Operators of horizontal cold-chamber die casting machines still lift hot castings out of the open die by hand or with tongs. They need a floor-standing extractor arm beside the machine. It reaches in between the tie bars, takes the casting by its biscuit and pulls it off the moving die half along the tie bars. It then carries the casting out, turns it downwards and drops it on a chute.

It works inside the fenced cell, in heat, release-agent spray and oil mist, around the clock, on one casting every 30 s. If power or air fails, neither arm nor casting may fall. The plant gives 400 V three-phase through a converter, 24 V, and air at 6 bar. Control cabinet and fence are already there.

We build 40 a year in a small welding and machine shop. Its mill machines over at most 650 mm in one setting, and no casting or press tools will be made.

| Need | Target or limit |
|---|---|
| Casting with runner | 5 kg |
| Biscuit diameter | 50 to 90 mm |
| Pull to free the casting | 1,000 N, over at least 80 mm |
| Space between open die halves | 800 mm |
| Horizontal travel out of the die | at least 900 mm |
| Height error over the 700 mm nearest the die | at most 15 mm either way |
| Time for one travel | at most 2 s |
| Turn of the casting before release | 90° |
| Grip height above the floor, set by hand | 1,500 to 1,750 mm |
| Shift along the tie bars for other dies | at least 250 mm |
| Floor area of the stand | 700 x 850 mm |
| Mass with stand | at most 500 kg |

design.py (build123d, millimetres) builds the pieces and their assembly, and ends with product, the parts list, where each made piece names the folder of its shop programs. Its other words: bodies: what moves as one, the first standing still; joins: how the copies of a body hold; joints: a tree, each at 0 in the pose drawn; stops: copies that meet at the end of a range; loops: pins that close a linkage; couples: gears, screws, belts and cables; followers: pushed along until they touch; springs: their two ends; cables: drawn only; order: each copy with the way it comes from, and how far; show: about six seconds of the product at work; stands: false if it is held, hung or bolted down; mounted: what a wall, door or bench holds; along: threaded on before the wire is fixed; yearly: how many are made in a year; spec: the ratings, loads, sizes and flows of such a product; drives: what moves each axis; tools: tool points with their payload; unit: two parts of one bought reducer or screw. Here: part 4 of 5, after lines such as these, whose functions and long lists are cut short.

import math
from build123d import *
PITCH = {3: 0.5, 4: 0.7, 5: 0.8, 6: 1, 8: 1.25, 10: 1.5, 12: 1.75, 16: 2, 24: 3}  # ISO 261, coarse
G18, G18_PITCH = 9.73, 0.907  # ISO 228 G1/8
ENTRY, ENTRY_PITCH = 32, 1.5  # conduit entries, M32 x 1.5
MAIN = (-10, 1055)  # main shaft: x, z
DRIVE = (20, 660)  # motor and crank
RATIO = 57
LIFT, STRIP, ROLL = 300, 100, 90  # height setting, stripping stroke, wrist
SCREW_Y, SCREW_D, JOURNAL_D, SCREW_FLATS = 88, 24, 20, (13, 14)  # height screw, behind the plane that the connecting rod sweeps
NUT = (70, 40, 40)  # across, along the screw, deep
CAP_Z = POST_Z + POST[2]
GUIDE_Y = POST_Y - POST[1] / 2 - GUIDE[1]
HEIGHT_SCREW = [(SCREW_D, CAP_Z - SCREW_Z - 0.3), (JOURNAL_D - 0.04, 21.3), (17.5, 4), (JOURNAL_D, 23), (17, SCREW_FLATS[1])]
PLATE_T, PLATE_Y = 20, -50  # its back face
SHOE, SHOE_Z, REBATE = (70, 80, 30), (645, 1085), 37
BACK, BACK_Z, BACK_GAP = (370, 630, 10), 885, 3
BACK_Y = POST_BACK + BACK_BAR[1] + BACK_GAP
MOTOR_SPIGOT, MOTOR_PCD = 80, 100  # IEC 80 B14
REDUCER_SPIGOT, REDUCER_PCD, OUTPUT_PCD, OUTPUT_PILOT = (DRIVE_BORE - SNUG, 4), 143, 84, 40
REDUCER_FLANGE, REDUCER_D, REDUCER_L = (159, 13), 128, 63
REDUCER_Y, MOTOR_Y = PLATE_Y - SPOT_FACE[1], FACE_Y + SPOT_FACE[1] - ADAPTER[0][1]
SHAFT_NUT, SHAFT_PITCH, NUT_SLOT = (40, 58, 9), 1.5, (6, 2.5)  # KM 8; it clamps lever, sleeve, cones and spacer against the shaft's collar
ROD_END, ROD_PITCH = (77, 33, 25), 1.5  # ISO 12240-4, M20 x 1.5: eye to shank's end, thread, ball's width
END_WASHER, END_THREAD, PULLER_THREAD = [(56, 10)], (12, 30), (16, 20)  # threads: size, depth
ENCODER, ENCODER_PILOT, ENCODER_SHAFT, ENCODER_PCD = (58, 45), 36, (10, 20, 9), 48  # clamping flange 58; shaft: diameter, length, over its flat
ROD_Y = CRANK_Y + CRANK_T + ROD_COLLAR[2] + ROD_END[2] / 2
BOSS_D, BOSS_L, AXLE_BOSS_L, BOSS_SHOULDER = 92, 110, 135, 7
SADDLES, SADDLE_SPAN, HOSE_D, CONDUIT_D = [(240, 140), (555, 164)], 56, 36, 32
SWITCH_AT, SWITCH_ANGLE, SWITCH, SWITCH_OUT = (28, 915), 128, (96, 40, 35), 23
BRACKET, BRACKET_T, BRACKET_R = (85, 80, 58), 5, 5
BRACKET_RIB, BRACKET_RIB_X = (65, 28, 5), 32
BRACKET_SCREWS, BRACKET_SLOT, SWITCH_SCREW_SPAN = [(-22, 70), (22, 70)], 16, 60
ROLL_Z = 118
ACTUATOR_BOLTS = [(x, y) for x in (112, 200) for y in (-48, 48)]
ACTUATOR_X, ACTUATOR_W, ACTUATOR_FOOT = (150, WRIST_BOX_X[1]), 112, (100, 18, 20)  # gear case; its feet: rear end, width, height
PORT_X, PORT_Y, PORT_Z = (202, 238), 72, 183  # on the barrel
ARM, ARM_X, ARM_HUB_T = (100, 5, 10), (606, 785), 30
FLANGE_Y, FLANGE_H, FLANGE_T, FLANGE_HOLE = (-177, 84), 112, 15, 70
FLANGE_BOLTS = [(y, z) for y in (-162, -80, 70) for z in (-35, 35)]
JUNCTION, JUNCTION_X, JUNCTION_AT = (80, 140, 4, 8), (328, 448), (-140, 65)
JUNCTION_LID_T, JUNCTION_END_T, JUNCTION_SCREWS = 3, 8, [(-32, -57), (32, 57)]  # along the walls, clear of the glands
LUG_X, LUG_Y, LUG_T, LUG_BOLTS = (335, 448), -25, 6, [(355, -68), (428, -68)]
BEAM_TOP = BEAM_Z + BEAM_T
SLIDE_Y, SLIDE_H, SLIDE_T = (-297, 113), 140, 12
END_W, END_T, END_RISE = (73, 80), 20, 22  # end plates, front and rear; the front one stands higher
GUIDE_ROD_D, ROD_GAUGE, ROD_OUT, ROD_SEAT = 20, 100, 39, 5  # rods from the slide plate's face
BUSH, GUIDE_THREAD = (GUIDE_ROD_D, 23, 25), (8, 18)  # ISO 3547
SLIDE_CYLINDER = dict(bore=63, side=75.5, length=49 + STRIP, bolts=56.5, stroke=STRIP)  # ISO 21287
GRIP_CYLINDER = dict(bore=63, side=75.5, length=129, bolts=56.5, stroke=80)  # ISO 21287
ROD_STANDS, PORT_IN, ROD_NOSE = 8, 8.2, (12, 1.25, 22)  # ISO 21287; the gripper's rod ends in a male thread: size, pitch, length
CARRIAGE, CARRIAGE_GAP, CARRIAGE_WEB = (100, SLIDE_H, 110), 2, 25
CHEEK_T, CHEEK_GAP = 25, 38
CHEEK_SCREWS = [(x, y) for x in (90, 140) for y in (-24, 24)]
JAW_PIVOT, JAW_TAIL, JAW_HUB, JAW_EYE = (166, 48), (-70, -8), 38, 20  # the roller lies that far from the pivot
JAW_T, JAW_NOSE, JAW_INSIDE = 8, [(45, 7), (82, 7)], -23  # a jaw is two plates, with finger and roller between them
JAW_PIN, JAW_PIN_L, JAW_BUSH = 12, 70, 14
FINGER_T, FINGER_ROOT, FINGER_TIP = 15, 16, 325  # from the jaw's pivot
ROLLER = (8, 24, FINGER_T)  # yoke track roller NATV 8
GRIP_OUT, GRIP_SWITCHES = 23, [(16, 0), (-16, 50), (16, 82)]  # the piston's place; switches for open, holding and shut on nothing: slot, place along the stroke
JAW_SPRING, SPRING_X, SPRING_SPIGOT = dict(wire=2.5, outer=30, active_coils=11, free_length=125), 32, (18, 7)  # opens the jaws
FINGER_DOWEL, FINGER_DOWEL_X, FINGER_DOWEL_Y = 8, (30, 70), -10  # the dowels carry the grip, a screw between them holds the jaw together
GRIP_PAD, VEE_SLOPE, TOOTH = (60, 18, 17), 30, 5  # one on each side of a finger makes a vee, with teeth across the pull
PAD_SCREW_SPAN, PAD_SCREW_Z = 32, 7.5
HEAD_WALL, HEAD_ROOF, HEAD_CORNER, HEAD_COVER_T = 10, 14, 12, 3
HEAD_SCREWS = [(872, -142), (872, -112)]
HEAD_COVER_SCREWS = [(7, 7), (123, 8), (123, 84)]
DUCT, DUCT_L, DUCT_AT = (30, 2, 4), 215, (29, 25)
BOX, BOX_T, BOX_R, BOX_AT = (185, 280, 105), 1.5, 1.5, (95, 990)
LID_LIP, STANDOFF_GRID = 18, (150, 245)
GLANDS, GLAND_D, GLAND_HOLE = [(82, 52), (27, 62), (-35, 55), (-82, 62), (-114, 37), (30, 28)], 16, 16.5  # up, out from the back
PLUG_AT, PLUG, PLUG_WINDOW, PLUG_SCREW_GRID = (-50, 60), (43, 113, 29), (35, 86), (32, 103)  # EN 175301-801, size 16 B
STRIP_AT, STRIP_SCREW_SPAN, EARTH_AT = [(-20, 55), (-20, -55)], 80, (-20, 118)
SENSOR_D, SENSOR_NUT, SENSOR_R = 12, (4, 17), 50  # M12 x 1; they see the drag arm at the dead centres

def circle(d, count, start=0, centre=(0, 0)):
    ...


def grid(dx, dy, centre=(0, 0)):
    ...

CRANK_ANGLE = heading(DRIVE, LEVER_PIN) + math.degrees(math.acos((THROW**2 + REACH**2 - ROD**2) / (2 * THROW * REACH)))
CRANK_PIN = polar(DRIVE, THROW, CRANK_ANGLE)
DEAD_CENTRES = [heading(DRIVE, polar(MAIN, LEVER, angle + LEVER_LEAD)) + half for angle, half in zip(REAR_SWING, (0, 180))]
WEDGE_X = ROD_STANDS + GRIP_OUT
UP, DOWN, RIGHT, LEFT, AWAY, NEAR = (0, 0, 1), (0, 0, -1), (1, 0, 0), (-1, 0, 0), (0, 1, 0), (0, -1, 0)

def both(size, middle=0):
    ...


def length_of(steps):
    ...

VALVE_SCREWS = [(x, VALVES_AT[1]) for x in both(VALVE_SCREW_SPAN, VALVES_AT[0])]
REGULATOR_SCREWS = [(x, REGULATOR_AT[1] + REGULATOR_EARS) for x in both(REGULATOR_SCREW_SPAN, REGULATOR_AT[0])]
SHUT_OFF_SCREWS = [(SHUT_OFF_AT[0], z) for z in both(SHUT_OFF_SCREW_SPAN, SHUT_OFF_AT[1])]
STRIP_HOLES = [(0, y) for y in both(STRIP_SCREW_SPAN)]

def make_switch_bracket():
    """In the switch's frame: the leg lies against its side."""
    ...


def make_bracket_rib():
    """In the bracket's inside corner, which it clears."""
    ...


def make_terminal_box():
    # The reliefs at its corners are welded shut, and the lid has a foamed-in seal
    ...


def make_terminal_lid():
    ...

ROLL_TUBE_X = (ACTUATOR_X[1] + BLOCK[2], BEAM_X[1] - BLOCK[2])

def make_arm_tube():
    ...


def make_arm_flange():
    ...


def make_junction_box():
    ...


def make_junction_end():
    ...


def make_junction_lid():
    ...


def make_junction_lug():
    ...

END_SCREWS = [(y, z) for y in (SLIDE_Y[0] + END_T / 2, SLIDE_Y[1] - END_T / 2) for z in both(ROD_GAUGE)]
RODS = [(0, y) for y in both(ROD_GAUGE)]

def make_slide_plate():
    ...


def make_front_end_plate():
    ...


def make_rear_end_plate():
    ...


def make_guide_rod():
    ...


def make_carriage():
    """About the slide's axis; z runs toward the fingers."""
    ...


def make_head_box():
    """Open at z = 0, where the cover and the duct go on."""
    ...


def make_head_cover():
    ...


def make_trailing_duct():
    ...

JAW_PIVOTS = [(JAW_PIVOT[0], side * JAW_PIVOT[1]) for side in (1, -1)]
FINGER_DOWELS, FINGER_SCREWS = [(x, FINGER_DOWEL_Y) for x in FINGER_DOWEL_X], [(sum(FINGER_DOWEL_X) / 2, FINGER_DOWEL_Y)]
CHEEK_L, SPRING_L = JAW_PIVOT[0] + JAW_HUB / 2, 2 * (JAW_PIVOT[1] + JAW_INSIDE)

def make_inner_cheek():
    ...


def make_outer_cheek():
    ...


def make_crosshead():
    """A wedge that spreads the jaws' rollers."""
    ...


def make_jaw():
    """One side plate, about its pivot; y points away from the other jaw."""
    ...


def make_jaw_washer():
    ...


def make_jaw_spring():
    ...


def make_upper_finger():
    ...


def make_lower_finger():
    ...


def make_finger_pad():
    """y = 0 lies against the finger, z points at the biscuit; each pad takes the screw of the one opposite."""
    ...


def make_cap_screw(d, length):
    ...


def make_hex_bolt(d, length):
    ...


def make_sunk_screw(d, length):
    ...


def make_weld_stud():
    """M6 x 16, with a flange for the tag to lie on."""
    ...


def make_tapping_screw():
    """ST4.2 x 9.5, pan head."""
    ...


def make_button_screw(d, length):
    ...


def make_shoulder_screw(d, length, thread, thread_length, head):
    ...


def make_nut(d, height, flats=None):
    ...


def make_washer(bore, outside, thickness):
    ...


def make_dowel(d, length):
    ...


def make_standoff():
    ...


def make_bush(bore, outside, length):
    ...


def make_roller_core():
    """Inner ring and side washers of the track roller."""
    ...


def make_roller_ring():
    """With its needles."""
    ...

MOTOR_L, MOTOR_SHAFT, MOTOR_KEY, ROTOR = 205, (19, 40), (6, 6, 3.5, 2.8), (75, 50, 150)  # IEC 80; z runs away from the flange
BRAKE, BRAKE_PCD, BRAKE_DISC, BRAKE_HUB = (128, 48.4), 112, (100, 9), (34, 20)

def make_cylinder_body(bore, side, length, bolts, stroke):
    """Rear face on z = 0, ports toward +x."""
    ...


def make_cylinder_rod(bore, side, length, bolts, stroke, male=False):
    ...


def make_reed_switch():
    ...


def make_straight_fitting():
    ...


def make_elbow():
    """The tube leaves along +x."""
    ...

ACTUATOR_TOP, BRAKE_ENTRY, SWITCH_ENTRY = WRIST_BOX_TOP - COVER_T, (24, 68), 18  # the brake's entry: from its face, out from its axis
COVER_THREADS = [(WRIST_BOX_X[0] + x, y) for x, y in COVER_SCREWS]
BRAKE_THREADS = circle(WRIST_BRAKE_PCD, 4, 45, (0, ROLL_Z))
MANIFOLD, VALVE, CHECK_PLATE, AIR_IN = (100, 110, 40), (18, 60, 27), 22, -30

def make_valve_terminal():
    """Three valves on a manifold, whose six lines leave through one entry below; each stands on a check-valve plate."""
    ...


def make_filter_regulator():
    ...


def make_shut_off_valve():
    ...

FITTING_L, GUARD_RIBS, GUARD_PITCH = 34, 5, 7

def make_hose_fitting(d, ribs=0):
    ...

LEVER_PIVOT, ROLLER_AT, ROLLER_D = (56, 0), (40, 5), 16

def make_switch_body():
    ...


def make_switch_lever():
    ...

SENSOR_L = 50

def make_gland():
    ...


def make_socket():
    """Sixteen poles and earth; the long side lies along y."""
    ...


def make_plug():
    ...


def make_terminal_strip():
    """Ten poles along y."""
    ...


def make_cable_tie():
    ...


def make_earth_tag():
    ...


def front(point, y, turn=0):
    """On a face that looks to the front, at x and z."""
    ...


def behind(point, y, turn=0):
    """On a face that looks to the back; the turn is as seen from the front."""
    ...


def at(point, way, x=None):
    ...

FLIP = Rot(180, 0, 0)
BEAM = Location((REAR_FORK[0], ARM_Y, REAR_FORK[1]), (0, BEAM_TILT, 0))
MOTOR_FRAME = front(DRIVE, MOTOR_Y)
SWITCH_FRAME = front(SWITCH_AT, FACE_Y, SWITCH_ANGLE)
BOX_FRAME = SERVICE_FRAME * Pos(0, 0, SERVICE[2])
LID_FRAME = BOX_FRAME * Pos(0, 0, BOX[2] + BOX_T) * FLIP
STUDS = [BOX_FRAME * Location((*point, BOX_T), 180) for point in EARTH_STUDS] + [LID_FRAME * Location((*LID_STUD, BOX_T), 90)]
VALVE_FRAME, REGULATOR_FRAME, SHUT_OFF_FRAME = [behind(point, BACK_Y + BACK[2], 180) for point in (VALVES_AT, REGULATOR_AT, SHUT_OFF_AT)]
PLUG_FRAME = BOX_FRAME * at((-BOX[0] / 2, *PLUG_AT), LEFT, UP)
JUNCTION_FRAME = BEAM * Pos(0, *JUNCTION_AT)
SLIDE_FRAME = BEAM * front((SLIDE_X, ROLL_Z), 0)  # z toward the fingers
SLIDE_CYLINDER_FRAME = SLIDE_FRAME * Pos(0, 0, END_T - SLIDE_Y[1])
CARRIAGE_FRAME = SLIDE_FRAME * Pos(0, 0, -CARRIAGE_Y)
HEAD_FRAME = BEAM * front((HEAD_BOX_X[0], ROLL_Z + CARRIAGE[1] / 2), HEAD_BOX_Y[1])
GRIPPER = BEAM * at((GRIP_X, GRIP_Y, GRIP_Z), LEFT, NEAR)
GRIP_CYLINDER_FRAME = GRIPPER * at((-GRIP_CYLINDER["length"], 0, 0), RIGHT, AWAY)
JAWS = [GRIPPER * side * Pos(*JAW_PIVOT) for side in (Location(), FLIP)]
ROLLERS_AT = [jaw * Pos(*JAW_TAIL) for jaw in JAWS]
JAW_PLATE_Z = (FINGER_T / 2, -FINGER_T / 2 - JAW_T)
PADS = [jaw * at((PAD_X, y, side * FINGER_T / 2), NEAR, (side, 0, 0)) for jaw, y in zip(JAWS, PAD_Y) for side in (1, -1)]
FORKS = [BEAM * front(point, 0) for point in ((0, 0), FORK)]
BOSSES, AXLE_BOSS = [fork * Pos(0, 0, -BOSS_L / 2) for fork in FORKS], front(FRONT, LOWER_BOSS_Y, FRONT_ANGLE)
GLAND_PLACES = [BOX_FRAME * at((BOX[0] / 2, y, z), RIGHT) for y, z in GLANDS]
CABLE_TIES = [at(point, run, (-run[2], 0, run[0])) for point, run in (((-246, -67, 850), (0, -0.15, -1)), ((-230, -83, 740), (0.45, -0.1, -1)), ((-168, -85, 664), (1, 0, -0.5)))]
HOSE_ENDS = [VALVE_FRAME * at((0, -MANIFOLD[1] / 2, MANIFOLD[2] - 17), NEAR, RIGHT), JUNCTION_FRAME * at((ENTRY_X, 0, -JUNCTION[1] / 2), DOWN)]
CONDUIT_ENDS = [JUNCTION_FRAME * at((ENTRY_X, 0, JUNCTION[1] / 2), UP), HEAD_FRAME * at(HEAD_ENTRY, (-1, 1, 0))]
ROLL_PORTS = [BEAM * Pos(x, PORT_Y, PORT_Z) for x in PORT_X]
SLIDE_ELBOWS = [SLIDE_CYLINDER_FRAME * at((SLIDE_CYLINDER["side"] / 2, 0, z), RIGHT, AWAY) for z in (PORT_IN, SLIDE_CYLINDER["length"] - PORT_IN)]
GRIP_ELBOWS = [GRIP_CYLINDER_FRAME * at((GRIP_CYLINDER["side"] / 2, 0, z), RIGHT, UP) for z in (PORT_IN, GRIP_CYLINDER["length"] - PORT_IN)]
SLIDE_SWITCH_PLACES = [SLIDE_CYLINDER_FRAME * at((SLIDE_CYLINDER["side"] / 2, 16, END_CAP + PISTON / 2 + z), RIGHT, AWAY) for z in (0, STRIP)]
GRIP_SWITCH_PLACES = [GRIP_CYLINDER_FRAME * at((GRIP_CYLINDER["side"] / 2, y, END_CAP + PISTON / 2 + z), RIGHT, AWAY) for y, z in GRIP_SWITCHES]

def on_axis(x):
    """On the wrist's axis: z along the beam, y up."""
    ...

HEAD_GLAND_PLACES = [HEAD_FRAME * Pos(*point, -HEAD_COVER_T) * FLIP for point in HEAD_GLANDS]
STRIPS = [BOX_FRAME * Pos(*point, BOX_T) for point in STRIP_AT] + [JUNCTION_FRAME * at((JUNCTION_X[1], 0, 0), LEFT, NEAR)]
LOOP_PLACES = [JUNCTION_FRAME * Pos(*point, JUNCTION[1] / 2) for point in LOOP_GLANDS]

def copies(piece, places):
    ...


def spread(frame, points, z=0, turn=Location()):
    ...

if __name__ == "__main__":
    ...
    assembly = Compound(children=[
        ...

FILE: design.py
        on_axis(ARM_X[0] + ARM_HUB_T + length_of(END_WASHER)) * make_sunk_screw(12, 35),  # End screw-1
        on_axis(ARM_X[0] + ARM_HUB_T) * make_arm_tube(),  # Arm tube-1
        on_axis(ARM_X[1] - FLANGE_T) * make_arm_flange(),  # Arm flange-1
        *copies(make_cap_screw(8, 25), spread(on_axis(ARM_X[1] - FLANGE_T), FLANGE_BOLTS, 0, FLIP)),  # Flange screw
        JUNCTION_FRAME * make_junction_box(),  # Junction box-1
        JUNCTION_FRAME * at((JUNCTION_X[1], 0, 0), RIGHT, AWAY) * make_junction_end(),  # Junction end-1
        JUNCTION_FRAME * at((JUNCTION_X[0] - JUNCTION_LID_T, 0, 0), RIGHT, AWAY) * make_junction_lid(),  # Junction lid-1
        *copies(make_cap_screw(6, 130), spread(JUNCTION_FRAME * at((JUNCTION_X[0] - JUNCTION_LID_T, 0, 0), RIGHT, AWAY), JUNCTION_SCREWS, 0, FLIP)),  # Junction screw
        BEAM * Pos(0, 0, BEAM_TOP) * make_junction_lug(),  # Junction lug-1
        *copies(make_hex_bolt(6, 16), spread(BEAM, LUG_BOLTS, BEAM_TOP + LUG_T)),  # Lug bolt
        *copies(make_hose_fitting(HOSE_D), HOSE_ENDS),  # Hose fitting
        CONDUIT_ENDS[0] * make_hose_fitting(CONDUIT_D, GUARD_RIBS),  # Guarded fitting-1
        CONDUIT_ENDS[1] * make_hose_fitting(CONDUIT_D),  # Conduit fitting-1
        *copies(make_straight_fitting(), ROLL_PORTS),  # Straight fitting
        *copies(make_elbow(), SLIDE_ELBOWS + GRIP_ELBOWS),  # Elbow

        on_axis(ARM_X[1]) * make_slide_plate(),  # Slide plate-1
        SLIDE_FRAME * Pos(0, 0, -SLIDE_Y[0] - END_T) * make_front_end_plate(),  # Front end plate-1
        SLIDE_FRAME * Pos(0, 0, -SLIDE_Y[1]) * make_rear_end_plate(),  # Rear end plate-1
        *copies(make_sunk_screw(8, 25), spread(on_axis(ARM_X[1]), END_SCREWS, 0, FLIP)),  # End plate screw
        *copies(make_guide_rod(), spread(SLIDE_FRAME, RODS, END_T - ROD_SEAT - SLIDE_Y[1])),  # Guide rod
        *copies(make_sunk_screw(8, 30), spread(SLIDE_FRAME, RODS, -SLIDE_Y[1], FLIP) + spread(SLIDE_FRAME, RODS, -SLIDE_Y[0])),  # Guide screw
        SLIDE_CYLINDER_FRAME * make_cylinder_body(**SLIDE_CYLINDER),  # Slide cylinder-1
        SLIDE_CYLINDER_FRAME * make_cylinder_rod(**SLIDE_CYLINDER),  # Slide piston-1
        *copies(make_reed_switch(), SLIDE_SWITCH_PLACES),  # Reed switch
        *copies(make_cap_screw(8, 25), spread(SLIDE_FRAME, grid(SLIDE_CYLINDER["bolts"], SLIDE_CYLINDER["bolts"]), 8.5 - SLIDE_Y[1], FLIP)),  # Cylinder screw
        CARRIAGE_FRAME * make_carriage(),  # Carriage-1
        *copies(make_bush(*BUSH), spread(CARRIAGE_FRAME, RODS, 1) + spread(CARRIAGE_FRAME, RODS, CARRIAGE[2] - BUSH[2] - 1)),  # Carriage bush
        CARRIAGE_FRAME * Pos(0, 0, CARRIAGE_WEB) * make_cap_screw(10, 40),  # Carriage screw-1
        HEAD_FRAME * make_head_box(),  # Head box-1
        *copies(make_cap_screw(8, 25), spread(BEAM, HEAD_SCREWS, ROLL_Z + CARRIAGE[1] / 2 + HEAD_WALL)),  # Head screw
        HEAD_FRAME * Pos(0, 0, -HEAD_COVER_T) * make_head_cover(),  # Head cover-1
        HEAD_FRAME * Pos(*DUCT_AT, -HEAD_COVER_T - DUCT_L) * make_trailing_duct(),  # Trailing duct-1
        *copies(make_cap_screw(5, 12), spread(HEAD_FRAME, HEAD_COVER_SCREWS, -HEAD_COVER_T, FLIP)),  # Cover screw

        GRIPPER * Pos(0, 0, CHEEK_GAP / 2) * make_inner_cheek(),  # Inner cheek-1
        GRIPPER * Pos(0, 0, -CHEEK_GAP / 2 - CHEEK_T) * make_outer_cheek(),  # Outer cheek-1
        *copies(make_cap_screw(8, 30), spread(GRIPPER, CHEEK_SCREWS, CHEEK_GAP / 2 + 8.5, FLIP)),  # Cheek screw
        GRIP_CYLINDER_FRAME * make_cylinder_body(**GRIP_CYLINDER),  # Grip cylinder-1
        GRIP_CYLINDER_FRAME * Pos(0, 0, GRIP_OUT) * make_cylinder_rod(**GRIP_CYLINDER, male=True),  # Grip piston-1
        *copies(make_reed_switch(), GRIP_SWITCH_PLACES),  # Grip switch
        *copies(make_cap_screw(6, 140), spread(GRIP_CYLINDER_FRAME, grid(GRIP_CYLINDER["bolts"], GRIP_CYLINDER["bolts"]), 0, FLIP)),  # Grip screw
        GRIPPER * Pos(WEDGE_X, 0) * make_crosshead(),  # Crosshead-1
        *copies(make_jaw(), [jaw * Pos(0, 0, z) for jaw in JAWS for z in JAW_PLATE_Z]),  # Jaw
        *copies(make_bush(JAW_PIN, JAW_BUSH, JAW_T), [jaw * Pos(0, 0, z) for jaw in JAWS for z in JAW_PLATE_Z]),  # Jaw bush
        *copies(make_roller_core(), ROLLERS_AT),  # Roller core
        *copies(make_roller_ring(), ROLLERS_AT),  # Roller ring
        *copies(make_dowel(ROLLER[0], 30), [roller * Pos(0, 0, -15) for roller in ROLLERS_AT]),  # Roller pin
        GRIPPER * at((JAW_PIVOT[0] + SPRING_X, -SPRING_L / 2, 0), AWAY) * make_jaw_spring(),  # Jaw spring-1
        *copies(make_jaw_washer(), spread(GRIPPER, JAW_PIVOTS, CHEEK_GAP / 2, FLIP) + spread(GRIPPER, JAW_PIVOTS, -CHEEK_GAP / 2)),  # Jaw washer
        *copies(make_shoulder_screw(JAW_PIN, JAW_PIN_L, 10, 16, (18, 9)), spread(GRIPPER, JAW_PIVOTS, -CHEEK_GAP / 2 - CHEEK_T, FLIP)),  # Jaw pin
        JAWS[0] * Pos(0, 0, -FINGER_T / 2) * make_upper_finger(),  # Upper finger-1
        JAWS[1] * Pos(0, 0, -FINGER_T / 2) * make_lower_finger(),  # Lower finger-1
        *copies(make_cap_screw(8, 40), spread(JAWS[0], FINGER_SCREWS, JAW_PLATE_Z[1], FLIP) + spread(JAWS[1], FINGER_SCREWS, -JAW_PLATE_Z[1])),  # Finger screw
        *copies(make_nut(8, 6.8), spread(JAWS[0], FINGER_SCREWS, -JAW_PLATE_Z[1]) + spread(JAWS[1], FINGER_SCREWS, JAW_PLATE_Z[1], FLIP)),  # Finger nut
        *copies(make_dowel(FINGER_DOWEL, 30), [place for jaw in JAWS for place in spread(jaw, FINGER_DOWELS, -15)]),  # Finger dowel
        *copies(make_finger_pad(), PADS),  # Finger pad
        *copies(make_cap_screw(6, 40), [pad * at((PAD_SCREW_SPAN / 2, GRIP_PAD[1] - 6.5, PAD_SCREW_Z), AWAY) for pad in PADS]),  # Pad screw

        SWITCH_FRAME * make_switch_bracket(),  # Switch bracket-1
        SWITCH_FRAME * at((BRACKET_RIB_X, SWITCH[1] / 2 + BRACKET_T, BRACKET_T), RIGHT, AWAY) * make_bracket_rib(),  # Bracket rib-1
        *copies(make_hex_bolt(6, 16), spread(SWITCH_FRAME, BRACKET_SCREWS, BRACKET_T)),  # Bracket bolt
        SWITCH_FRAME * Pos(0, 0, SWITCH_OUT) * make_switch_body(),  # Home switch-1
        SWITCH_FRAME * Pos(*LEVER_PIVOT, SWITCH_OUT) * make_switch_lever(),  # Switch lever-1
        *copies(make_cap_screw(5, 45), [SWITCH_FRAME * at((x, -SWITCH[1] / 2, SWITCH_OUT + SWITCH[2] / 2), NEAR) for x in both(SWITCH_SCREW_SPAN)]),  # Switch screw
        BOX_FRAME * make_terminal_box(),  # Terminal box-1
        *copies(make_standoff(), spread(BOX_FRAME, grid(*STANDOFF_GRID), BOX_T)),  # Standoff
        LID_FRAME * make_terminal_lid(),  # Terminal lid-1
        *copies(make_button_screw(6, 12), spread(BOX_FRAME, grid(*STANDOFF_GRID), BOX[2] + BOX_T)),  # Lid screw
        *copies(make_terminal_strip(), STRIPS),  # Terminal strip
        *copies(make_cap_screw(3, 20), [place for strip in STRIPS for place in spread(strip, STRIP_HOLES, 13)]),  # Strip screw
        *copies(make_weld_stud(), STUDS),  # Earth stud
        *copies(make_earth_tag(), [place * Pos(0, 0, 1) for place in STUDS]),  # Earth tag
        *copies(make_washer(6.4, 11, 1), [place * Pos(0, 0, 2) for place in STUDS] + [BOX_FRAME * Pos(*EARTH_AT, BOX_T)]),  # Earth lock washer
        *copies(make_nut(6, 5.2), [place * Pos(0, 0, 3) for place in STUDS]),  # Earth nut
        BOX_FRAME * Pos(*EARTH_AT, BOX_T + 1) * make_cap_screw(6, 12),  # Earth screw-1
        *copies(make_gland(), GLAND_PLACES + LOOP_PLACES + HEAD_GLAND_PLACES),  # Cable gland
        *copies(make_nut(GLAND_D, 4, 20), [place * Pos(0, 0, -t - 4) for t, places in ((BOX_T, GLAND_PLACES), (HEAD_COVER_T, HEAD_GLAND_PLACES)) for place in places]),  # Gland nut
        PLUG_FRAME * make_socket(),  # Supply socket-1
        *copies(make_tapping_screw(), spread(PLUG_FRAME, grid(*PLUG_SCREW_GRID), 4)),  # Socket screw
        PLUG_FRAME * make_plug(),  # Supply plug-1
        *copies(make_cable_tie(), CABLE_TIES),  # Cable tie
        VALVE_FRAME * make_valve_terminal(),  # Valve terminal-1
        *copies(make_cap_screw(6, 50), [behind(point, BACK_Y + BACK[2] + MANIFOLD[2]) for point in VALVE_SCREWS]),  # Valve screw
        REGULATOR_FRAME * make_filter_regulator(),  # Filter regulator-1
        SHUT_OFF_FRAME * make_shut_off_valve(),  # Shut-off valve-1
        *copies(make_cap_screw(6, 12), [behind(point, BACK_Y + BACK[2] + 5) for point in REGULATOR_SCREWS + SHUT_OFF_SCREWS]),  # Regulator screw
    ])


# ================================================================ product
GREEN, YELLOW, GREY = "#1fa58a paint", "#f7e416 paint", "#a3bfba paint"
S235, S355, DC01, C45, ALLOY, ALU = "mild steel S235", "structural steel S355", "steel DC01", "steel C45", "alloy steel 42CrMo4", "aluminium 6061-T6"
CASE_STEEL = "case-hardening steel 16MnCr5"


def each(name, first, last=None):
    """Copies 1 to first, or first to last."""
    return [f"{name}-{k}" for k in (range(1, first + 1) if last is None else range(first, last + 1))]


def one(*names):
    return [f"{name}-1" for name in names]


def made(material, finish, *names):
    return {name: {"folder": name.lower().replace(" ", "_"), "material": material, "finish": finish} for name in names}


def bought(name, finish, grams, *threads, material="steel"):
    return {"bought": name, "finish": finish, "material": material, "grams": grams, **({"threads": list(threads)} if threads else {})}


def thread(d, start, end, male=False, pitch=None):
    return {"male": male, "d": d, "pitch": pitch or PITCH[d], "from": list(start), "to": list(end)}


def tapped_holes(d, points, mouth, floor):
    return [thread(d, (*point, mouth), (*point, floor)) for point in points]


def cylinder_threads(side, length, bolts, **_):
    return tapped_holes(8, grid(bolts, bolts), 0, 16) + [thread(G18, (side / 2, 0, z), (side / 2 - 7.5, 0, z), pitch=G18_PITCH) for z in (PORT_IN, length - PORT_IN)]


def spot(frame, *point):
    return [round(v, 3) for v in (frame * Pos(*point) if point else frame).position]


def way(frame, direction):
    return [round(v, 6) for v in (frame * Pos(*direction)).position - frame.position]


def hinge(name, on, moves, frame, **more):
    return {"name": name, "type": "hinge", "on": on, "moves": moves, "at": spot(frame), "axis": way(frame, UP), **more}


def slide(name, on, moves, frame, low, high, **more):
    return {**hinge(name, on, moves, frame, **more), "type": "slide", "range": [low, high]}


def loop(first, second, frame):
    return {"between": [first, second], "at": spot(frame), "axis": way(frame, UP)}


def put(names, direction=UP, travel=60, frame=Location()):
    return {"put": [names] if isinstance(names, str) else names, "from": way(frame, direction), "travel": travel}


def group(name, *steps):
    return {"group": name, "steps": list(steps)}


def joined(how, first, *others):
    return [[first, other, how] for other in others]


def pairs(how, firsts, seconds):
    return [[first, second, how] for first, second in zip(firsts, seconds)]


MOTOR = "induction motor IEC 80 B14, 0.75 kW, 1400 rpm, 230/400 V, 1.9 A, without fan, S3 40 %, with thermal protector and second shaft end"
SPRING_BRAKE = "spring-applied brake set to 10 N m, 24 V, 30 W, bore 19"
REDUCER = f"cycloidal reducer size 160, {RATIO} to 1, 412 N m, 1030 N m peak, with output bearing for 1660 N m of tilt, 3320 N m at a stop"
RACK_ACTUATOR = "pneumatic rack-and-pinion rotary actuator, bore 100, hollow shaft 30, 90 degrees, 135 N m at 6 bar, with stop screws, shock absorbers and two 24 V switches"
TOOTH_BRAKE = "spring-applied tooth brake, 100 N m, 24 V, 24 W, bore 30, sealed, with its own bearing and cable gland"
AXLE_BEARING = "taper roller bearing 32010 X, 50 x 80 x 20, 88 kN static"
STRIPPER = "compact air cylinder 63 x 100, cushioned, with two 24 V reed switches"
CLOSER = "compact air cylinder 63 x 80, male rod end, fluoroelastomer seals, with three 24 V reed switches"
TRACK_ROLLER = "sealed yoke track roller NATV 8, 8 x 24 x 15, full of needles, 11.4 kN static"
STROKE_ENCODER = "absolute single-turn encoder 58 with clamping flange and shaft 10 x 20, 14 bit, fieldbus, 24 V 2 W, IP67"
THRUST_BEARING = "thrust ball bearing, bore 20, outside 35, 10 high"
ROD_EYE = "rod end ISO 12240-4 with M20 x 1.5 female shank, bore 20, steel on bronze, 42.5 kN static, with a 90 degree cone grease nipple"
HOME_SWITCH = "roller lever limit switch 24 V, IP66, switches at 15 degrees"
CONNECTOR = "industrial connector 16 poles and earth, 500 V 16 A, keyed"
SCREWS = {
    "ISO4762 M3x20": ["Strip screw"], "ISO4762 M4x16": ["Encoder screw"], "ISO4762 M5x12": ["Cover screw"], "ISO4762 M5x45": ["Switch screw"],
    "ISO4762 M6x12": ["Regulator screw", "Earth screw"], "ISO4762 M6x20": ["Dog screw"], "ISO4762 M6x25": ["Adapter screw"],
    "ISO4762 M6x40": ["Pad screw"], "ISO4762 M6x50": ["Valve screw"],
    "ISO4762 M6x60": ["Brake screw", "Wrist brake screw"], "ISO4762 M6x130": ["Junction screw"], "ISO4762 M6x140": ["Grip screw"],
    "ISO4762 M8x25": ["Flange screw", "Cylinder screw", "Head screw"], "ISO4762 M8x30": ["Crank screw", "Housing screw", "Cheek screw", "Reducer screw"], "ISO4762 M8x40": ["Finger screw"],
    "ISO4762 M10x20": ["Stop screw"], "ISO4762 M10x25": ["Nut screw"], "ISO4762 M10x40": ["Carriage screw"],
    "ISO4762 M12x20": ["Rod bolt"], "ISO4762 M12x40": ["Clamp screw"], "ISO4762 M12x160": ["Tie bolt"], "ISO4762 M16x40": ["Base bolt"],
    "ISO4017 M6x16": ["Bracket bolt", "Lug bolt"], "ISO4017 M8x35": ["Actuator bolt"], "ISO4017 M8x45": ["Gib screw"],
    "ISO4017 M10x35": ["Block bolt"], "ISO4017 M12x40": ["Foot bolt"], "ISO4017 M16x40": ["Jack screw"], "ISO4026 M4x8": ["Drag screw"],
    "ISO7380 M4x6": ["Scale screw", "Saddle screw"], "ISO7380 M4x10": ["Wrist cover screw"], "ISO7380 M5x10": ["Shield screw"], "ISO7380 M5x16": ["Cap screw"], "ISO7380 M6x12": ["Hood screw", "Lid screw"],
    "ISO10642 M6x30": ["Motor screw"], "ISO10642 M8x25": ["End plate screw"], "ISO10642 M8x30": ["Guide screw"], "ISO10642 M12x35": ["End screw"], "ISO10642 M12x40": ["Axle screw"], "TAPPING 4.2x9.5": ["Socket screw"],
    "ISO4032 M6": ["Earth nut"], "ISO4032 M8": ["Finger nut"], "ISO4032 M24": ["Axle nut"], "ISO4035 M8": ["Gib nut"], "ISO4035 M16": ["Jack nut"], "ISO4035 M20x1.5": ["Screw locknut", "Rod nut"],
    "ISO7089 M12": ["Foot washer", "Clamp washer", "Tie washer"], "ISO7089 M16": ["Base washer"], "ISO7089 M24": ["Axle washer"],
}
ORIGIN = (0, 0, 0)

PIECES = {
    **made(S235, GREY, "Floor frame", "Pedestal wall"),
    **made(S235, "#8d968f paint", "Pedestal top", "Top corner"),
    **made(S235, "blackened steel", "Levelling pad", "Tie spacer", "Motor adapter"),
    **made(S235, GREEN, "Base plate", "Base deck", "Rail", "Guide bar", "Back bar", "Column web", "Gusset", "Column cap"),
    **made(S355, GREEN, "Column foot", "Post"),
    **made(S235, GREEN, "Housing plate", "Rear wing", "Pivot wing", "Wing brace", "Guide shoe", "Service plate", "Cover rail", "Stop block", "Back plate", "Hood rib"),
    **made(DC01, GREEN, "Hood", "Hood end", "Terminal box"),
    **made(DC01, YELLOW, "Wrist cover", "Wrist cover end"),
    **made(DC01, "#c2cbd6 paint", "Terminal lid"),
    **made(S235, "#7d6a45 paint", "Switch bracket", "Bracket rib"),
    **made("stainless steel 304", "stainless steel", "Height scale"),
    **made("phosphor bronze", "bronze", "Height nut", "Jaw washer", "Gib strip"),
    **made(C45, "steel", "Height screw", "Seal sleeve", "Cone spacer", "Inner spacer", "Axle inner spacer", "Pivot ring", "Wrist sleeve", "Rod collar"),
    **made(C45, "blackened steel", "Crank", "Lever", "Connecting rod", "End washer", "Switch dog", "Way clamp", "Drag arm"),
    **made(CASE_STEEL, "steel", "Crosshead"),
    **made("spring steel", "blackened steel", "Jaw spring"),
    **made(C45, GREEN, "Bearing housing"),
    **made(ALLOY, YELLOW, "Main shaft", "Stub axle"),
    **made(ALLOY, "steel", "Pivot pin", "Wrist shaft", "Rod pin"),
    **made(ALLOY, "blackened steel", "Upper finger", "Lower finger", "Finger pad"),
    **made(S355, YELLOW, "Link hub", "Link shank", "Pivot boss", "Axle boss", "Front tube", "Beam plate", "Fork pad", "Fork cheek", "Bearing block", "Roll tube", "Arm hub", "Arm tube", "Arm flange"),
    **made(S235, YELLOW, "Hose shield", "Junction box", "Junction end", "Junction lug", "Head cover", "Trailing duct"),
    **made(C45, YELLOW, "Axle cap", "Pin cap", "Jaw"),
    **made(ALU, YELLOW, "Front end plate", "Rear end plate", "Carriage", "Head box", "Inner cheek", "Outer cheek"),
    **made(ALU, "aluminium", "Slide plate", "Junction lid", "Outer spacer"),
    **made("hardened shaft steel", "chrome", "Guide rod"),
    **{name: {"bought": standard} for standard, names in SCREWS.items() for name in names},
    "T-nut": bought("T-slot nut DIN 508 M12 x 14", "blackened steel", 35, thread(12, (0, 0, -8), (0, 0, 8))),
    "Thrust washer": bought(THRUST_BEARING, "steel", 14),
    "Thrust race": bought(THRUST_BEARING, "steel", 25),
    "Stop washer": bought("hardened thick washer DIN 6340 for M10", "blackened steel", 16),
    "Buffer": bought("polyurethane buffer 25 x 15 with M6 stud", "#9aa596 plastic", 16, thread(6, ORIGIN, (0, 0, -16), True), material="TPU"),
    "Crank switch": bought("inductive proximity switch M12 x 1, 24 V PNP", "nickel", 30, thread(SENSOR_D, ORIGIN, (0, 0, SENSOR_L), True, 1), material="brass"),
    "Switch nut": bought("lock nut M12 x 1", "nickel", 4, thread(SENSOR_D, ORIGIN, (0, 0, 4), pitch=1), material="brass"),
    "Motor stator": bought(MOTOR, "grey paint", 6900, *tapped_holes(6, circle(MOTOR_PCD, 4, 45), 0, 14), *tapped_holes(6, circle(BRAKE_PCD, 3, 90), MOTOR_L, MOTOR_L - 15), material="aluminium"),
    "Motor rotor": bought(MOTOR, "steel", 2900),
    "Brake body": bought(SPRING_BRAKE, "zinc steel", 2340),
    "Brake disc": bought(SPRING_BRAKE, "black", 255),
    "Reducer case": bought(REDUCER, "blackened steel", 3100),
    "Reducer input": bought(REDUCER, "steel", 300),
    "Reducer output": bought(REDUCER, "steel", 3400, *tapped_holes(8, circle(OUTPUT_PCD, 6, 30), REDUCER_L, REDUCER_L - 18)),
    "Rod washer": bought("hardened thick washer DIN 6340 for M12", "blackened steel", 32),
    "Rod end": bought(ROD_EYE, "zinc steel", 265, thread(20, (ROD_END[0], 0, 0), (ROD_END[0] - ROD_END[1], 0, 0), pitch=ROD_PITCH)),
    "Rod end ball": bought(ROD_EYE, "chrome", 95),
    "Encoder body": bought(STROKE_ENCODER, "aluminium", 260, *tapped_holes(4, circle(ENCODER_PCD, 3, -90), 0, 8), material="aluminium"),
    "Encoder shaft": bought(STROKE_ENCODER, "stainless steel", 40),
    "Grease nipple": bought("straight cone grease nipple with M6 thread", "zinc steel", 3, thread(6, ORIGIN, (0, 0, -5.5), True)),
    "Bearing cup": bought("taper roller bearing 30210, 50 x 90 x 21.75", "steel", 178, material="bearing steel 100Cr6"),
    "Bearing cone": bought("taper roller bearing 30210, 50 x 90 x 21.75", "steel", 362, material="bearing steel 100Cr6"),
    "Shaft seal": bought("rotary shaft seal 60 x 90 x 8, type A, NBR", "black rubber", 55, material="rubber NBR"),
    "Shaft nut": bought("shaft nut KM 8, M40 x 1.5", "steel", 85, thread(SHAFT_NUT[0], ORIGIN, (0, 0, SHAFT_NUT[2]), pitch=SHAFT_PITCH)),
    "Tab washer": bought("tab washer MB 8, DIN 5406", "steel", 12),
    "Hub key": bought("parallel key DIN 6885 A 14 x 9 x 32", "steel", 29),
    "Lever key": bought("parallel key DIN 6885 A 14 x 9 x 28", "steel", 25),
    "Pivot shim": bought("shim ring 35 x 45 x 0.5, steel, DIN 988", "steel", 2.5),
    **{name: bought("hardened dowel pin ISO 8734 8 x 30", "steel", 12, material="bearing steel 100Cr6") for name in ("Roller pin", "Finger dowel")},
    "Roller core": bought(TRACK_ROLLER, "steel", 11, material="bearing steel 100Cr6"),
    "Roller ring": bought(TRACK_ROLLER, "steel", 31, material="bearing steel 100Cr6"),
    "Cable tie": {**bought("cable tie 4.8 x 200, nylon, 220 N", "white plastic", 0.7, material="PA6"), "flexible": True},
    "Rotor key": bought("parallel key DIN 6885 A 8 x 7 x 40", "steel", 17),
    "Arm key": bought("parallel key DIN 6885 A 12 x 8 x 25", "steel", 17),
    "Pivot outer ring": bought("ball bearing 6207-2RS, 35 x 72 x 17", "steel", 205, material="bearing steel 100Cr6"),
    "Pivot inner ring": bought("ball bearing 6207-2RS, 35 x 72 x 17", "steel", 85, material="bearing steel 100Cr6"),
    "Axle cup": bought(AXLE_BEARING, "steel", 125, material="bearing steel 100Cr6"),
    "Axle cone": bought(AXLE_BEARING, "steel", 245, material="bearing steel 100Cr6"),
    "Axle seal": bought("rotary shaft seal 60 x 80 x 8, type A, NBR", "black rubber", 32, material="rubber NBR"),
    "Wrist outer ring": bought("ball bearing 6008-2RS, 40 x 68 x 15", "steel", 130, material="bearing steel 100Cr6"),

    "Wrist inner ring": bought("ball bearing 6008-2RS, 40 x 68 x 15", "steel", 62, material="bearing steel 100Cr6"),
    "Pivot circlip": {**bought("bore circlip DIN 472 72 x 2.5", "blackened steel", 19, material="spring steel"), "flexible": True},
    "Wrist circlip": {**bought("shaft circlip DIN 471 40 x 1.75", "blackened steel", 6, material="spring steel"), "flexible": True},
    "Hose saddle": bought("hose saddle 36, two-hole, rubber-lined", "zinc steel", 44),
    "Wrist actuator": bought(RACK_ACTUATOR, YELLOW, 4300, *tapped_holes(8, ACTUATOR_BOLTS, BEAM_TOP, BEAM_TOP + 17), *tapped_holes(4, COVER_THREADS, ACTUATOR_TOP, ACTUATOR_TOP - 10),
                             *[thread(6, (ACTUATOR_X[0], *point), (ACTUATOR_X[0] + 16, *point)) for point in BRAKE_THREADS],
                             *[thread(G18, (x, PORT_Y, PORT_Z), (x, PORT_Y, PORT_Z - 7.5), pitch=G18_PITCH) for x in PORT_X], material="aluminium"),
    "Wrist rotor": bought(RACK_ACTUATOR, "steel", 880),
    "Wrist brake body": bought(TOOTH_BRAKE, "zinc steel", 1500),
    "Wrist brake hub": bought(TOOTH_BRAKE, YELLOW, 620),
    "Rating plate": bought("blank rating plate 104 x 29, self-adhesive", "#6c6a72 paint", 7, material="aluminium"),
    "Hose fitting": bought("conduit fitting M32 x 1.5 for hose 36", "#c9cf4a paint", 120, thread(ENTRY, ORIGIN, (0, 0, -10), True, ENTRY_PITCH), material="brass"),
    **{name: bought(f"conduit fitting M32 x 1.5 for corrugated conduit 32{more}", "#d9d02a paint", grams, thread(ENTRY, ORIGIN, (0, 0, -10), True, ENTRY_PITCH), material="brass")
       for name, more, grams in (("Conduit fitting", "", 110), ("Guarded fitting", ", with ribbed bend guard", 135))},
    "Straight fitting": bought("push-in connector G1/8 for 8 mm tube, with flow control", "nickel", 12, thread(G18, ORIGIN, (0, 0, -6), True, G18_PITCH), material="brass"),
    "Elbow": bought("swivel elbow G1/8 for 8 mm tube, with flow control", "nickel", 14, thread(G18, ORIGIN, (0, 0, -6), True, G18_PITCH), material="brass"),
    "Slide cylinder": bought(STRIPPER, "aluminium", 1170, *cylinder_threads(**SLIDE_CYLINDER), material="aluminium"),
    "Slide piston": bought(STRIPPER, "stainless steel", 280, *tapped_holes(10, [(0, 0)], SLIDE_CYLINDER["length"] + ROD_STANDS, SLIDE_CYLINDER["length"] + ROD_STANDS - 16)),
    "Reed switch": bought(STRIPPER, "black plastic", 5, material="PA6"),
    "Grip cylinder": bought(CLOSER, "aluminium", 1070, *cylinder_threads(**GRIP_CYLINDER)[4:], material="aluminium"),
    "Grip piston": bought(CLOSER, "stainless steel", 280, thread(ROD_NOSE[0], *[(0, 0, GRIP_CYLINDER["length"] + ROD_STANDS + z) for z in (0, ROD_NOSE[2])], True, ROD_NOSE[1])),
    "Grip switch": bought(CLOSER, "black plastic", 5, material="PA6"),
    "Carriage bush": bought("wrapped composite bush 20 x 23 x 25", "bronze", 19, material="bronze"),
    "Jaw bush": bought("wrapped composite bush 12 x 14 x 8", "bronze", 2.5, material="bronze"),
    "Jaw pin": bought("shoulder screw 12 x 70, M10, ISO 7379, 12.9", "blackened steel", 86, thread(10, (0, 0, -JAW_PIN_L), (0, 0, -JAW_PIN_L - 16), True)),
    "Home switch": bought(HOME_SWITCH, "#5a5cc4 paint", 300, material="zinc"),
    "Switch lever": bought(HOME_SWITCH, "zinc steel", 40),
    "Standoff": bought("hexagon standoff M6, male and female, 103.5 long", "zinc steel", 66, thread(6, ORIGIN, (0, 0, -9), True), thread(6, (0, 0, BOX[2] - BOX_T), (0, 0, BOX[2] - BOX_T - 14))),
    "Terminal strip": bought("screw terminal strip with ten poles for 2.5 mm2, 450 V, 24 A", "white plastic", 27, material="PA6"),
    "Earth tag": bought("ring terminal M6 for the earth wire", "brass", 2, material="copper"),
    "Earth stud": bought("earthing weld stud M6 x 16 with contact flange 13, coppered steel", "copper", 4, thread(6, (0, 0, 2), (0, 0, 16), True)),
    "Earth lock washer": bought("toothed lock washer DIN 6798 A for M6", "zinc steel", 0.4),
    "Cable gland": bought("brass cable gland M16 x 1.5, cable to 10 mm", "nickel", 22, thread(GLAND_D, ORIGIN, (0, 0, -8), True, 1.5), material="brass"),
    "Gland nut": bought("lock nut M16 x 1.5", "nickel", 5, thread(GLAND_D, ORIGIN, (0, 0, 4), pitch=1.5), material="brass"),
    "Supply socket": bought(CONNECTOR, "#a9adbd paint", 190, material="aluminium"),
    "Supply plug": bought(CONNECTOR, "#a9adbd paint", 260, material="aluminium"),
    "Valve terminal": bought("valve terminal with three 5/3 solenoid valves 24 V 3 W, open to exhaust, three twin pilot-operated check plates and silencers", "#8fa89c paint", 1800,
                             thread(ENTRY, (0, -MANIFOLD[1] / 2, MANIFOLD[2] - 17), (0, 14 - MANIFOLD[1] / 2, MANIFOLD[2] - 17), pitch=ENTRY_PITCH), material="aluminium"),
    "Filter regulator": bought("air filter regulator G1/2, 6 bar, with gauge", "#6f8f8c paint", 600, material="aluminium"),
    "Shut-off valve": bought("3/2 solenoid soft-start and dump valve 24 V 3 W with pressure switch and silencer", "#4f7680 paint", 420, material="aluminium"),
}
for colour, names in ((YELLOW, ["Cap screw", "Axle screw", "Actuator bolt", "Block bolt", "Lug bolt", "Flange screw", "Guide screw", "Shield screw", "Wrist cover screw"]),
                      (GREEN, ["Foot bolt", "Foot washer", "Hood screw"]), ("zinc steel", ["Lid screw", "Junction screw", "End plate screw", "Saddle screw"])):
    for name in names:
        PIECES[name]["finish"] = colour
PIECES["Height screw"]["threads"] = [thread(SCREW_D, ORIGIN, (0, 0, HEIGHT_SCREW[0][1]), True)]
PIECES["Height nut"]["threads"] = tapped_holes(SCREW_D, [(0, 0)], *both(NUT[1]))


def pivot_outside(k):
    return [f"Pivot boss-{k}", f"Outer spacer-{k}", f"Pivot circlip-{k}", *each("Pivot outer ring", 2 * k - 1, 2 * k)]


def pivot_inside(k):
    return [f"Inner spacer-{k}", *each("Pivot inner ring", 2 * k - 1, 2 * k), *each("Pivot shim", 2 * k - 1, 2 * k)]


def jaw_parts(k):
    singles, twins = ("Finger screw", "Finger nut", "Roller core", "Roller pin"), ("Jaw", "Jaw bush", "Finger dowel", "Finger pad", "Pad screw")
    return [f"{name}-{k}" for name in singles] + [copy for name in twins for copy in each(name, 2 * k - 1, 2 * k)]


BODIES = {
    "column": one("Floor frame"),
    "height screw": one("Height screw", "Thrust race", "Stop washer", "Stop screw") + each("Screw locknut", 2),
    "housing": one("Housing plate", "Rear wing", "Pivot wing", "Service plate", "Stop block", "Buffer", "Back plate", "Height nut", "Hood", "Hood end", "Motor adapter", "Motor stator", "Brake body", "Reducer case", "Bearing housing",
                   "Grease nipple", "Stub axle", "Axle washer", "Axle nut", "Axle cap", "Switch bracket", "Home switch", "Terminal box", "Terminal lid", "Earth screw",
                   "Supply socket", "Supply plug", "Valve terminal", "Filter regulator", "Shut-off valve", "Hose fitting", "Axle screw", "Wing brace", "Hood rib", "Bracket rib", "Encoder body", "Axle inner spacer", "Pivot ring")
    + [copy for name, count in (("Guide shoe", 4), ("Cover rail", 2), ("Tie spacer", 4), ("Tie bolt", 4), ("Tie washer", 4), ("Clamp screw", 4), ("Nut screw", 2), ("Crank switch", 2), ("Switch nut", 4),
                                ("Hood screw", 4), ("Motor screw", 4), ("Brake screw", 3), ("Reducer screw", 8), ("Housing screw", 6), ("Bearing cup", 2), ("Shaft seal", 2), ("Bracket bolt", 2),
                                ("Switch screw", 2), ("Standoff", 4), ("Lid screw", 4), ("Terminal strip", 2), ("Strip screw", 4), ("Cable gland", 6), ("Gland nut", 6), ("Socket screw", 4),
                                ("Valve screw", 2), ("Regulator screw", 4), ("Gib screw", 2), ("Gib nut", 2), ("Adapter screw", 4), ("Cable tie", 3), ("Gib strip", 2), ("Way clamp", 4), ("Clamp washer", 4),
                                ("Encoder screw", 3), ("Axle cone", 2), ("Earth stud", 3), ("Earth tag", 3), ("Earth lock washer", 4), ("Earth nut", 3)) for copy in each(name, count)],
    "switch lever": one("Switch lever"),
    "rotor": one("Motor rotor", "Brake disc", "Reducer input"),
    "crank": one("Reducer output", "Crank", "Rod pin", "Rod collar", "Rod washer", "Rod bolt", "Rod end ball") + each("Crank screw", 6),
    "drag arm": one("Drag arm", "Drag screw", "Encoder shaft"),
    "rod": one("Connecting rod") + each("Rod end", 2) + each("Rod nut", 2),
    "rear link": one("Main shaft", "Cone spacer", "Seal sleeve", "Tab washer", "Shaft nut", "Hub key", "Lever key", "Lever", "Link hub", "Link shank", "Switch dog", "Dog screw")
    + each("Bearing cone", 2) + ["Rod pin-2", "Rod collar-2", "Rod washer-2", "Rod bolt-2", "Rod end ball-2"] + pivot_outside(1),
    "front link": one("Front tube", "Hose shield", "Axle boss") + each("Axle cup", 2) + each("Axle seal", 2) + ["Grease nipple-2"] + pivot_outside(2)
    + each("Shield screw", 3) + each("Hose saddle", 2) + each("Saddle screw", 4),
    "beam": one("Beam plate", "Fork pad", "Roll tube", "Wrist actuator", "Rating plate", "Junction box", "Junction end", "Junction lid", "Junction lug", "Guarded fitting") + ["Hose fitting-2"]
    + pivot_inside(1) + pivot_inside(2) + [copy for name, count in (("Fork cheek", 4), ("Pivot pin", 2), ("Pin cap", 4), ("Cap screw", 16), ("Bearing block", 2), ("Block bolt", 4), ("Actuator bolt", 4),
                                                                   ("Wrist outer ring", 2), ("Junction screw", 2), ("Lug bolt", 2), ("Straight fitting", 2)) for copy in each(name, count)] + each("Cable gland", 7, 9)
    + ["Terminal strip-3"] + each("Strip screw", 5, 6) + one("Wrist brake body", "Wrist cover", "Wrist cover end") + each("Wrist brake screw", 4) + each("Wrist cover screw", 4),
    "head": one("Wrist rotor", "Wrist brake hub", "Wrist shaft", "Wrist circlip", "Arm key", "Wrist sleeve", "Arm hub", "Arm tube", "Arm flange", "Slide plate", "Front end plate", "Rear end plate", "Slide cylinder")
    + one("End washer", "End screw") + each("Wrist inner ring", 2) + each("Flange screw", 6) + each("End plate screw", 4) + each("Guide rod", 2) + each("Guide screw", 4) + each("Reed switch", 2)
    + each("Cylinder screw", 4) + each("Elbow", 2) + each("Rotor key", 2),
    "carriage": one("Slide piston", "Carriage", "Carriage screw", "Head box", "Head cover", "Trailing duct", "Inner cheek", "Outer cheek", "Grip cylinder", "Conduit fitting")
    + each("Carriage bush", 4) + each("Head screw", 2) + each("Cover screw", 3) + each("Cheek screw", 4) + each("Grip screw", 4) + each("Jaw washer", 4) + each("Jaw pin", 2) + each("Elbow", 3, 4)
    + each("Cable gland", 10, 12) + each("Gland nut", 7, 9) + each("Grip switch", 3),
    "crosshead": one("Grip piston", "Crosshead"),
    "upper jaw": jaw_parts(1) + one("Upper finger"),
    "lower jaw": jaw_parts(2) + one("Lower finger", "Jaw spring"),
    "upper roller": ["Roller ring-1"],
    "lower roller": ["Roller ring-2"],
}

# Socket screws are 12.9; the tie bolts and the clamp screws are tightened to 85 N m, about 40 kN, and the shaft nut to 300 N m.
# Screws that bear on the aluminium of slide and gripper, or run in it, are tightened to 6 N m (M6), 20 N m (M8) and 35 N m (M10) only.
# The jaw pins, whose shoulders bear on aluminium, are tightened to 15 N m only.
# The wrist actuator is located by its pilot, and foil under its foot takes up what the beam plate is off
JOINS = [  # welds are MAG fillets, and go right through where an edge is bevelled: wings, rear link, foot of the front tube; the sheet pieces are TIG welded
    *joined("weld", "Floor frame-1", *each("Pedestal wall", 2)), *joined("weld", "Pedestal top-1", *each("Pedestal wall", 2), *each("Top corner", 4)), *joined("weld", *each("Pedestal wall", 2)),
    *joined("weld", "Base plate-1", "Base deck-1", *each("Rail", 4)),
    *joined("weld", "Column foot-1", *each("Post", 2), *each("Guide bar", 2), *each("Back bar", 2), *each("Column web", 2), *each("Gusset", 4)), *joined("weld", "Column cap-1", *each("Post", 2)),
    *[join for k in (1, 2) for join in joined("weld", f"Post-{k}", f"Guide bar-{k}", f"Back bar-{k}", f"Gusset-{k}", *each("Column web", 2))],
    *pairs("weld", each("Back bar", 2), each("Gusset", 3, 4)),
    *joined("weld", "Housing plate-1", *each("Guide shoe", 4), *each("Cover rail", 2), *one("Rear wing", "Pivot wing", "Service plate", "Stop block")),
    *joined("weld", *one("Wing brace", "Housing plate", "Pivot wing"), "Guide shoe-2"), *joined("weld", *one("Hood", "Hood end", "Hood rib")),
    *joined("weld", "Terminal box-1", *each("Earth stud", 2)), *joined("weld", "Terminal lid-1", "Earth stud-3"),
    *joined("weld", *one("Link shank", "Link hub", "Pivot boss")), *joined("weld", "Front tube-1", "Pivot boss-2", "Axle boss-1"),
    *joined("weld", "Beam plate-1", "Fork pad-1", *each("Fork cheek", 2)), *joined("weld", "Fork pad-1", *each("Fork cheek", 3, 4)),
    *joined("weld", "Roll tube-1", *each("Bearing block", 2)), *joined("weld", *one("Arm tube", "Arm hub", "Arm flange")),
    *joined("weld", *one("Junction box", "Junction end", "Junction lug")), *joined("weld", *one("Head cover", "Trailing duct")),
    *joined("weld", *one("Wrist cover", "Wrist cover end")), *joined("weld", *one("Switch bracket", "Bracket rib")),
    *joined("press", "Bearing housing-1", *each("Bearing cup", 2), *each("Shaft seal", 2)),
    *joined("press", "Main shaft-1", *each("Bearing cone", 2), *one("Link hub", "Hub key")),  # the hub is shrunk on the bare shaft, and is cold and painted before a seal comes near
    *joined("press", *one("Main shaft", "Lever", "Lever key")),  # the lever is drawn on cold; the rod's length sets the arm's ends
    *pairs("press", one("Crank", "Lever"), each("Rod pin", 2)),
    *[join for k in (1, 2) for join in joined("press", f"Pivot boss-{k}", *each("Pivot outer ring", 2 * k - 1, 2 * k))], *joined("press", "Axle boss-1", *each("Axle cup", 2), *each("Axle seal", 2)),
    *pairs("snap", each("Pivot circlip", 2), each("Pivot boss", 2)), *joined("snap", *one("Wrist circlip", "Wrist shaft")),
    *pairs("press", each("Bearing block", 2), each("Wrist outer ring", 2)), *joined("press", "Wrist shaft-1", *each("Wrist inner ring", 2), *each("Rotor key", 2), "Arm key-1"),
    *joined("press", "Carriage-1", *each("Carriage bush", 4)), *pairs("press", each("Jaw", 4), each("Jaw bush", 4)),
    *[join for k in (1, 2) for plate in each("Jaw", 2 * k - 1, 2 * k) for join in joined("press", plate, f"Roller pin-{k}", *each("Finger dowel", 2 * k - 1, 2 * k))],
    *joined("glue", *one("Rating plate", "Wrist cover")),
]

CRANK_RANGE = [round(angle % 360 - CRANK_ANGLE, 1) for angle in DEAD_CENTRES]  # at the die, at home
SCREW_TURNS = 360 * LIFT / PITCH[SCREW_D]
JAW_SWING = [-6.5, 17.5]  # the wedge's stroke gives 6.2 degrees in and 17 out
JOINTS = [
    hinge("height screw", "column", "height screw", Pos(0, SCREW_Y, CAP_Z) * FLIP, range=[0, SCREW_TURNS]),
    slide("height", "column", "housing", Pos(0, GUIDE_Y, SHOE_Z[1]), 0, LIFT, holds_by=one("Way clamp", "Guide bar")),
    hinge("stroke", "housing", "crank", front(DRIVE, REDUCER_Y + 15), range=CRANK_RANGE),
    hinge("encoder", "housing", "drag arm", front(DRIVE, BACK_Y + BACK[2])),
    hinge("motor", "housing", "rotor", MOTOR_FRAME * Pos(0, 0, MOTOR_L / 2)),
    hinge("crank pin", "crank", "rod", front(CRANK_PIN, ROD_Y)),
    hinge("rear link", "housing", "rear link", front(MAIN, PLATE_Y)),
    hinge("front link", "housing", "front link", AXLE_BOSS * Pos(0, 0, AXLE_BOSS_L / 2)),
    hinge("beam", "rear link", "beam", FORKS[0]),
    hinge("switch lever", "housing", "switch lever", SWITCH_FRAME * Pos(*LEVER_PIVOT, SWITCH_OUT + 20), range=[0, 35]),  # the dog turns it by 21
    hinge("wrist", "beam", "head", on_axis(sum(ROLL_TUBE_X) / 2), range=[0, ROLL]),
    slide("strip", "head", "carriage", CARRIAGE_FRAME, 0, STRIP),
    slide("grip", "carriage", "crosshead", GRIP_CYLINDER_FRAME, -GRIP_OUT, GRIP_CYLINDER["stroke"] - GRIP_OUT),
    hinge("upper jaw", "carriage", "upper jaw", JAWS[0], range=JAW_SWING),
    hinge("lower jaw", "carriage", "lower jaw", JAWS[1], range=JAW_SWING),
    hinge("upper roller", "upper jaw", "upper roller", ROLLERS_AT[0]),
    hinge("lower roller", "lower jaw", "lower roller", ROLLERS_AT[1]),
]


def fork_boss_steps(k):
    """Two bearings with their spacers, and the circlip."""
    first, second = [[f"Pivot outer ring-{n}", f"Pivot inner ring-{n}"] for n in (2 * k - 1, 2 * k)]
    return [put(first, NEAR, 140), put(f"Outer spacer-{k}", NEAR, 120), put(f"Inner spacer-{k}", NEAR, 120), put(second, NEAR, 40), put(f"Pivot circlip-{k}", NEAR, 20)]


def jaw_steps(k, finger):
    jaw, first, second, screw = JAWS[k - 1], 2 * k - 1, 2 * k, (DOWN, UP) if k == 1 else (UP, DOWN)
    return group(f"jaw {k}", put(f"Jaw-{second}"), put([f"Roller pin-{k}", *each("Finger dowel", first, second)], UP, 15, jaw), put([finger, f"Roller core-{k}", f"Roller ring-{k}"], UP, 30, jaw),
                 put(f"Jaw-{first}", UP, 15, jaw), put(f"Jaw bush-{first}", UP, 15, jaw), put(f"Jaw bush-{second}", DOWN, 15, jaw),
                 put(f"Finger screw-{k}", screw[0], 45, jaw), put(f"Finger nut-{k}", screw[1], 15, jaw),
                 put(f"Finger pad-{first}", UP, 10, jaw), put(f"Finger pad-{second}", DOWN, 10, jaw), put(f"Pad screw-{first}", UP, 50, jaw), put(f"Pad screw-{second}", DOWN, 50, jaw))


def earth_steps(first, last, direction):
    return [put(each(name, first, last), direction, 20) for name in ("Earth stud", "Earth tag", "Earth lock washer", "Earth nut")]


ORDER = [
    put("Floor frame-1"), put("Pedestal wall-1"), put("Pedestal wall-2", UP, 400), put("Pedestal top-1"), put(each("Top corner", 4), DOWN, 40),
    *[group(f"jack {k}", put(f"Jack screw-{k}"), put(f"Jack nut-{k}", DOWN, 25)) for k in range(1, 5)], put([f"@jack {k}" for k in range(1, 5)], UP, 15), put(each("Levelling pad", 4)),
    group("base", put("Base plate-1"), put(each("Rail", 2)), put(each("Rail", 3, 4)), put("Base deck-1")), put("@base"),
    *[{"put": each(name, first, first + 1), "path": [[0, 0, -80], [0, out, 0]]} for name in ("Base washer", "Base bolt") for first, out in ((1, -100), (3, 100))],
    put(each("T-nut", 2), NEAR, 320), put(each("T-nut", 3, 4), AWAY, 160),
    group("column", put("Column foot-1"), put(each("Post", 2)), put("Column web-1", NEAR), put("Column web-2", AWAY), put(each("Guide bar", 2), NEAR), put(each("Back bar", 2), AWAY),
          put("Gusset-1", LEFT), put("Gusset-2", RIGHT), put(each("Gusset", 3, 4), AWAY), put("Column cap-1")), put("@column"),
    put(each("Foot washer", 4)), put(each("Foot bolt", 4)), put("Height scale-1", LEFT), put(each("Scale screw", 2), LEFT, 15),
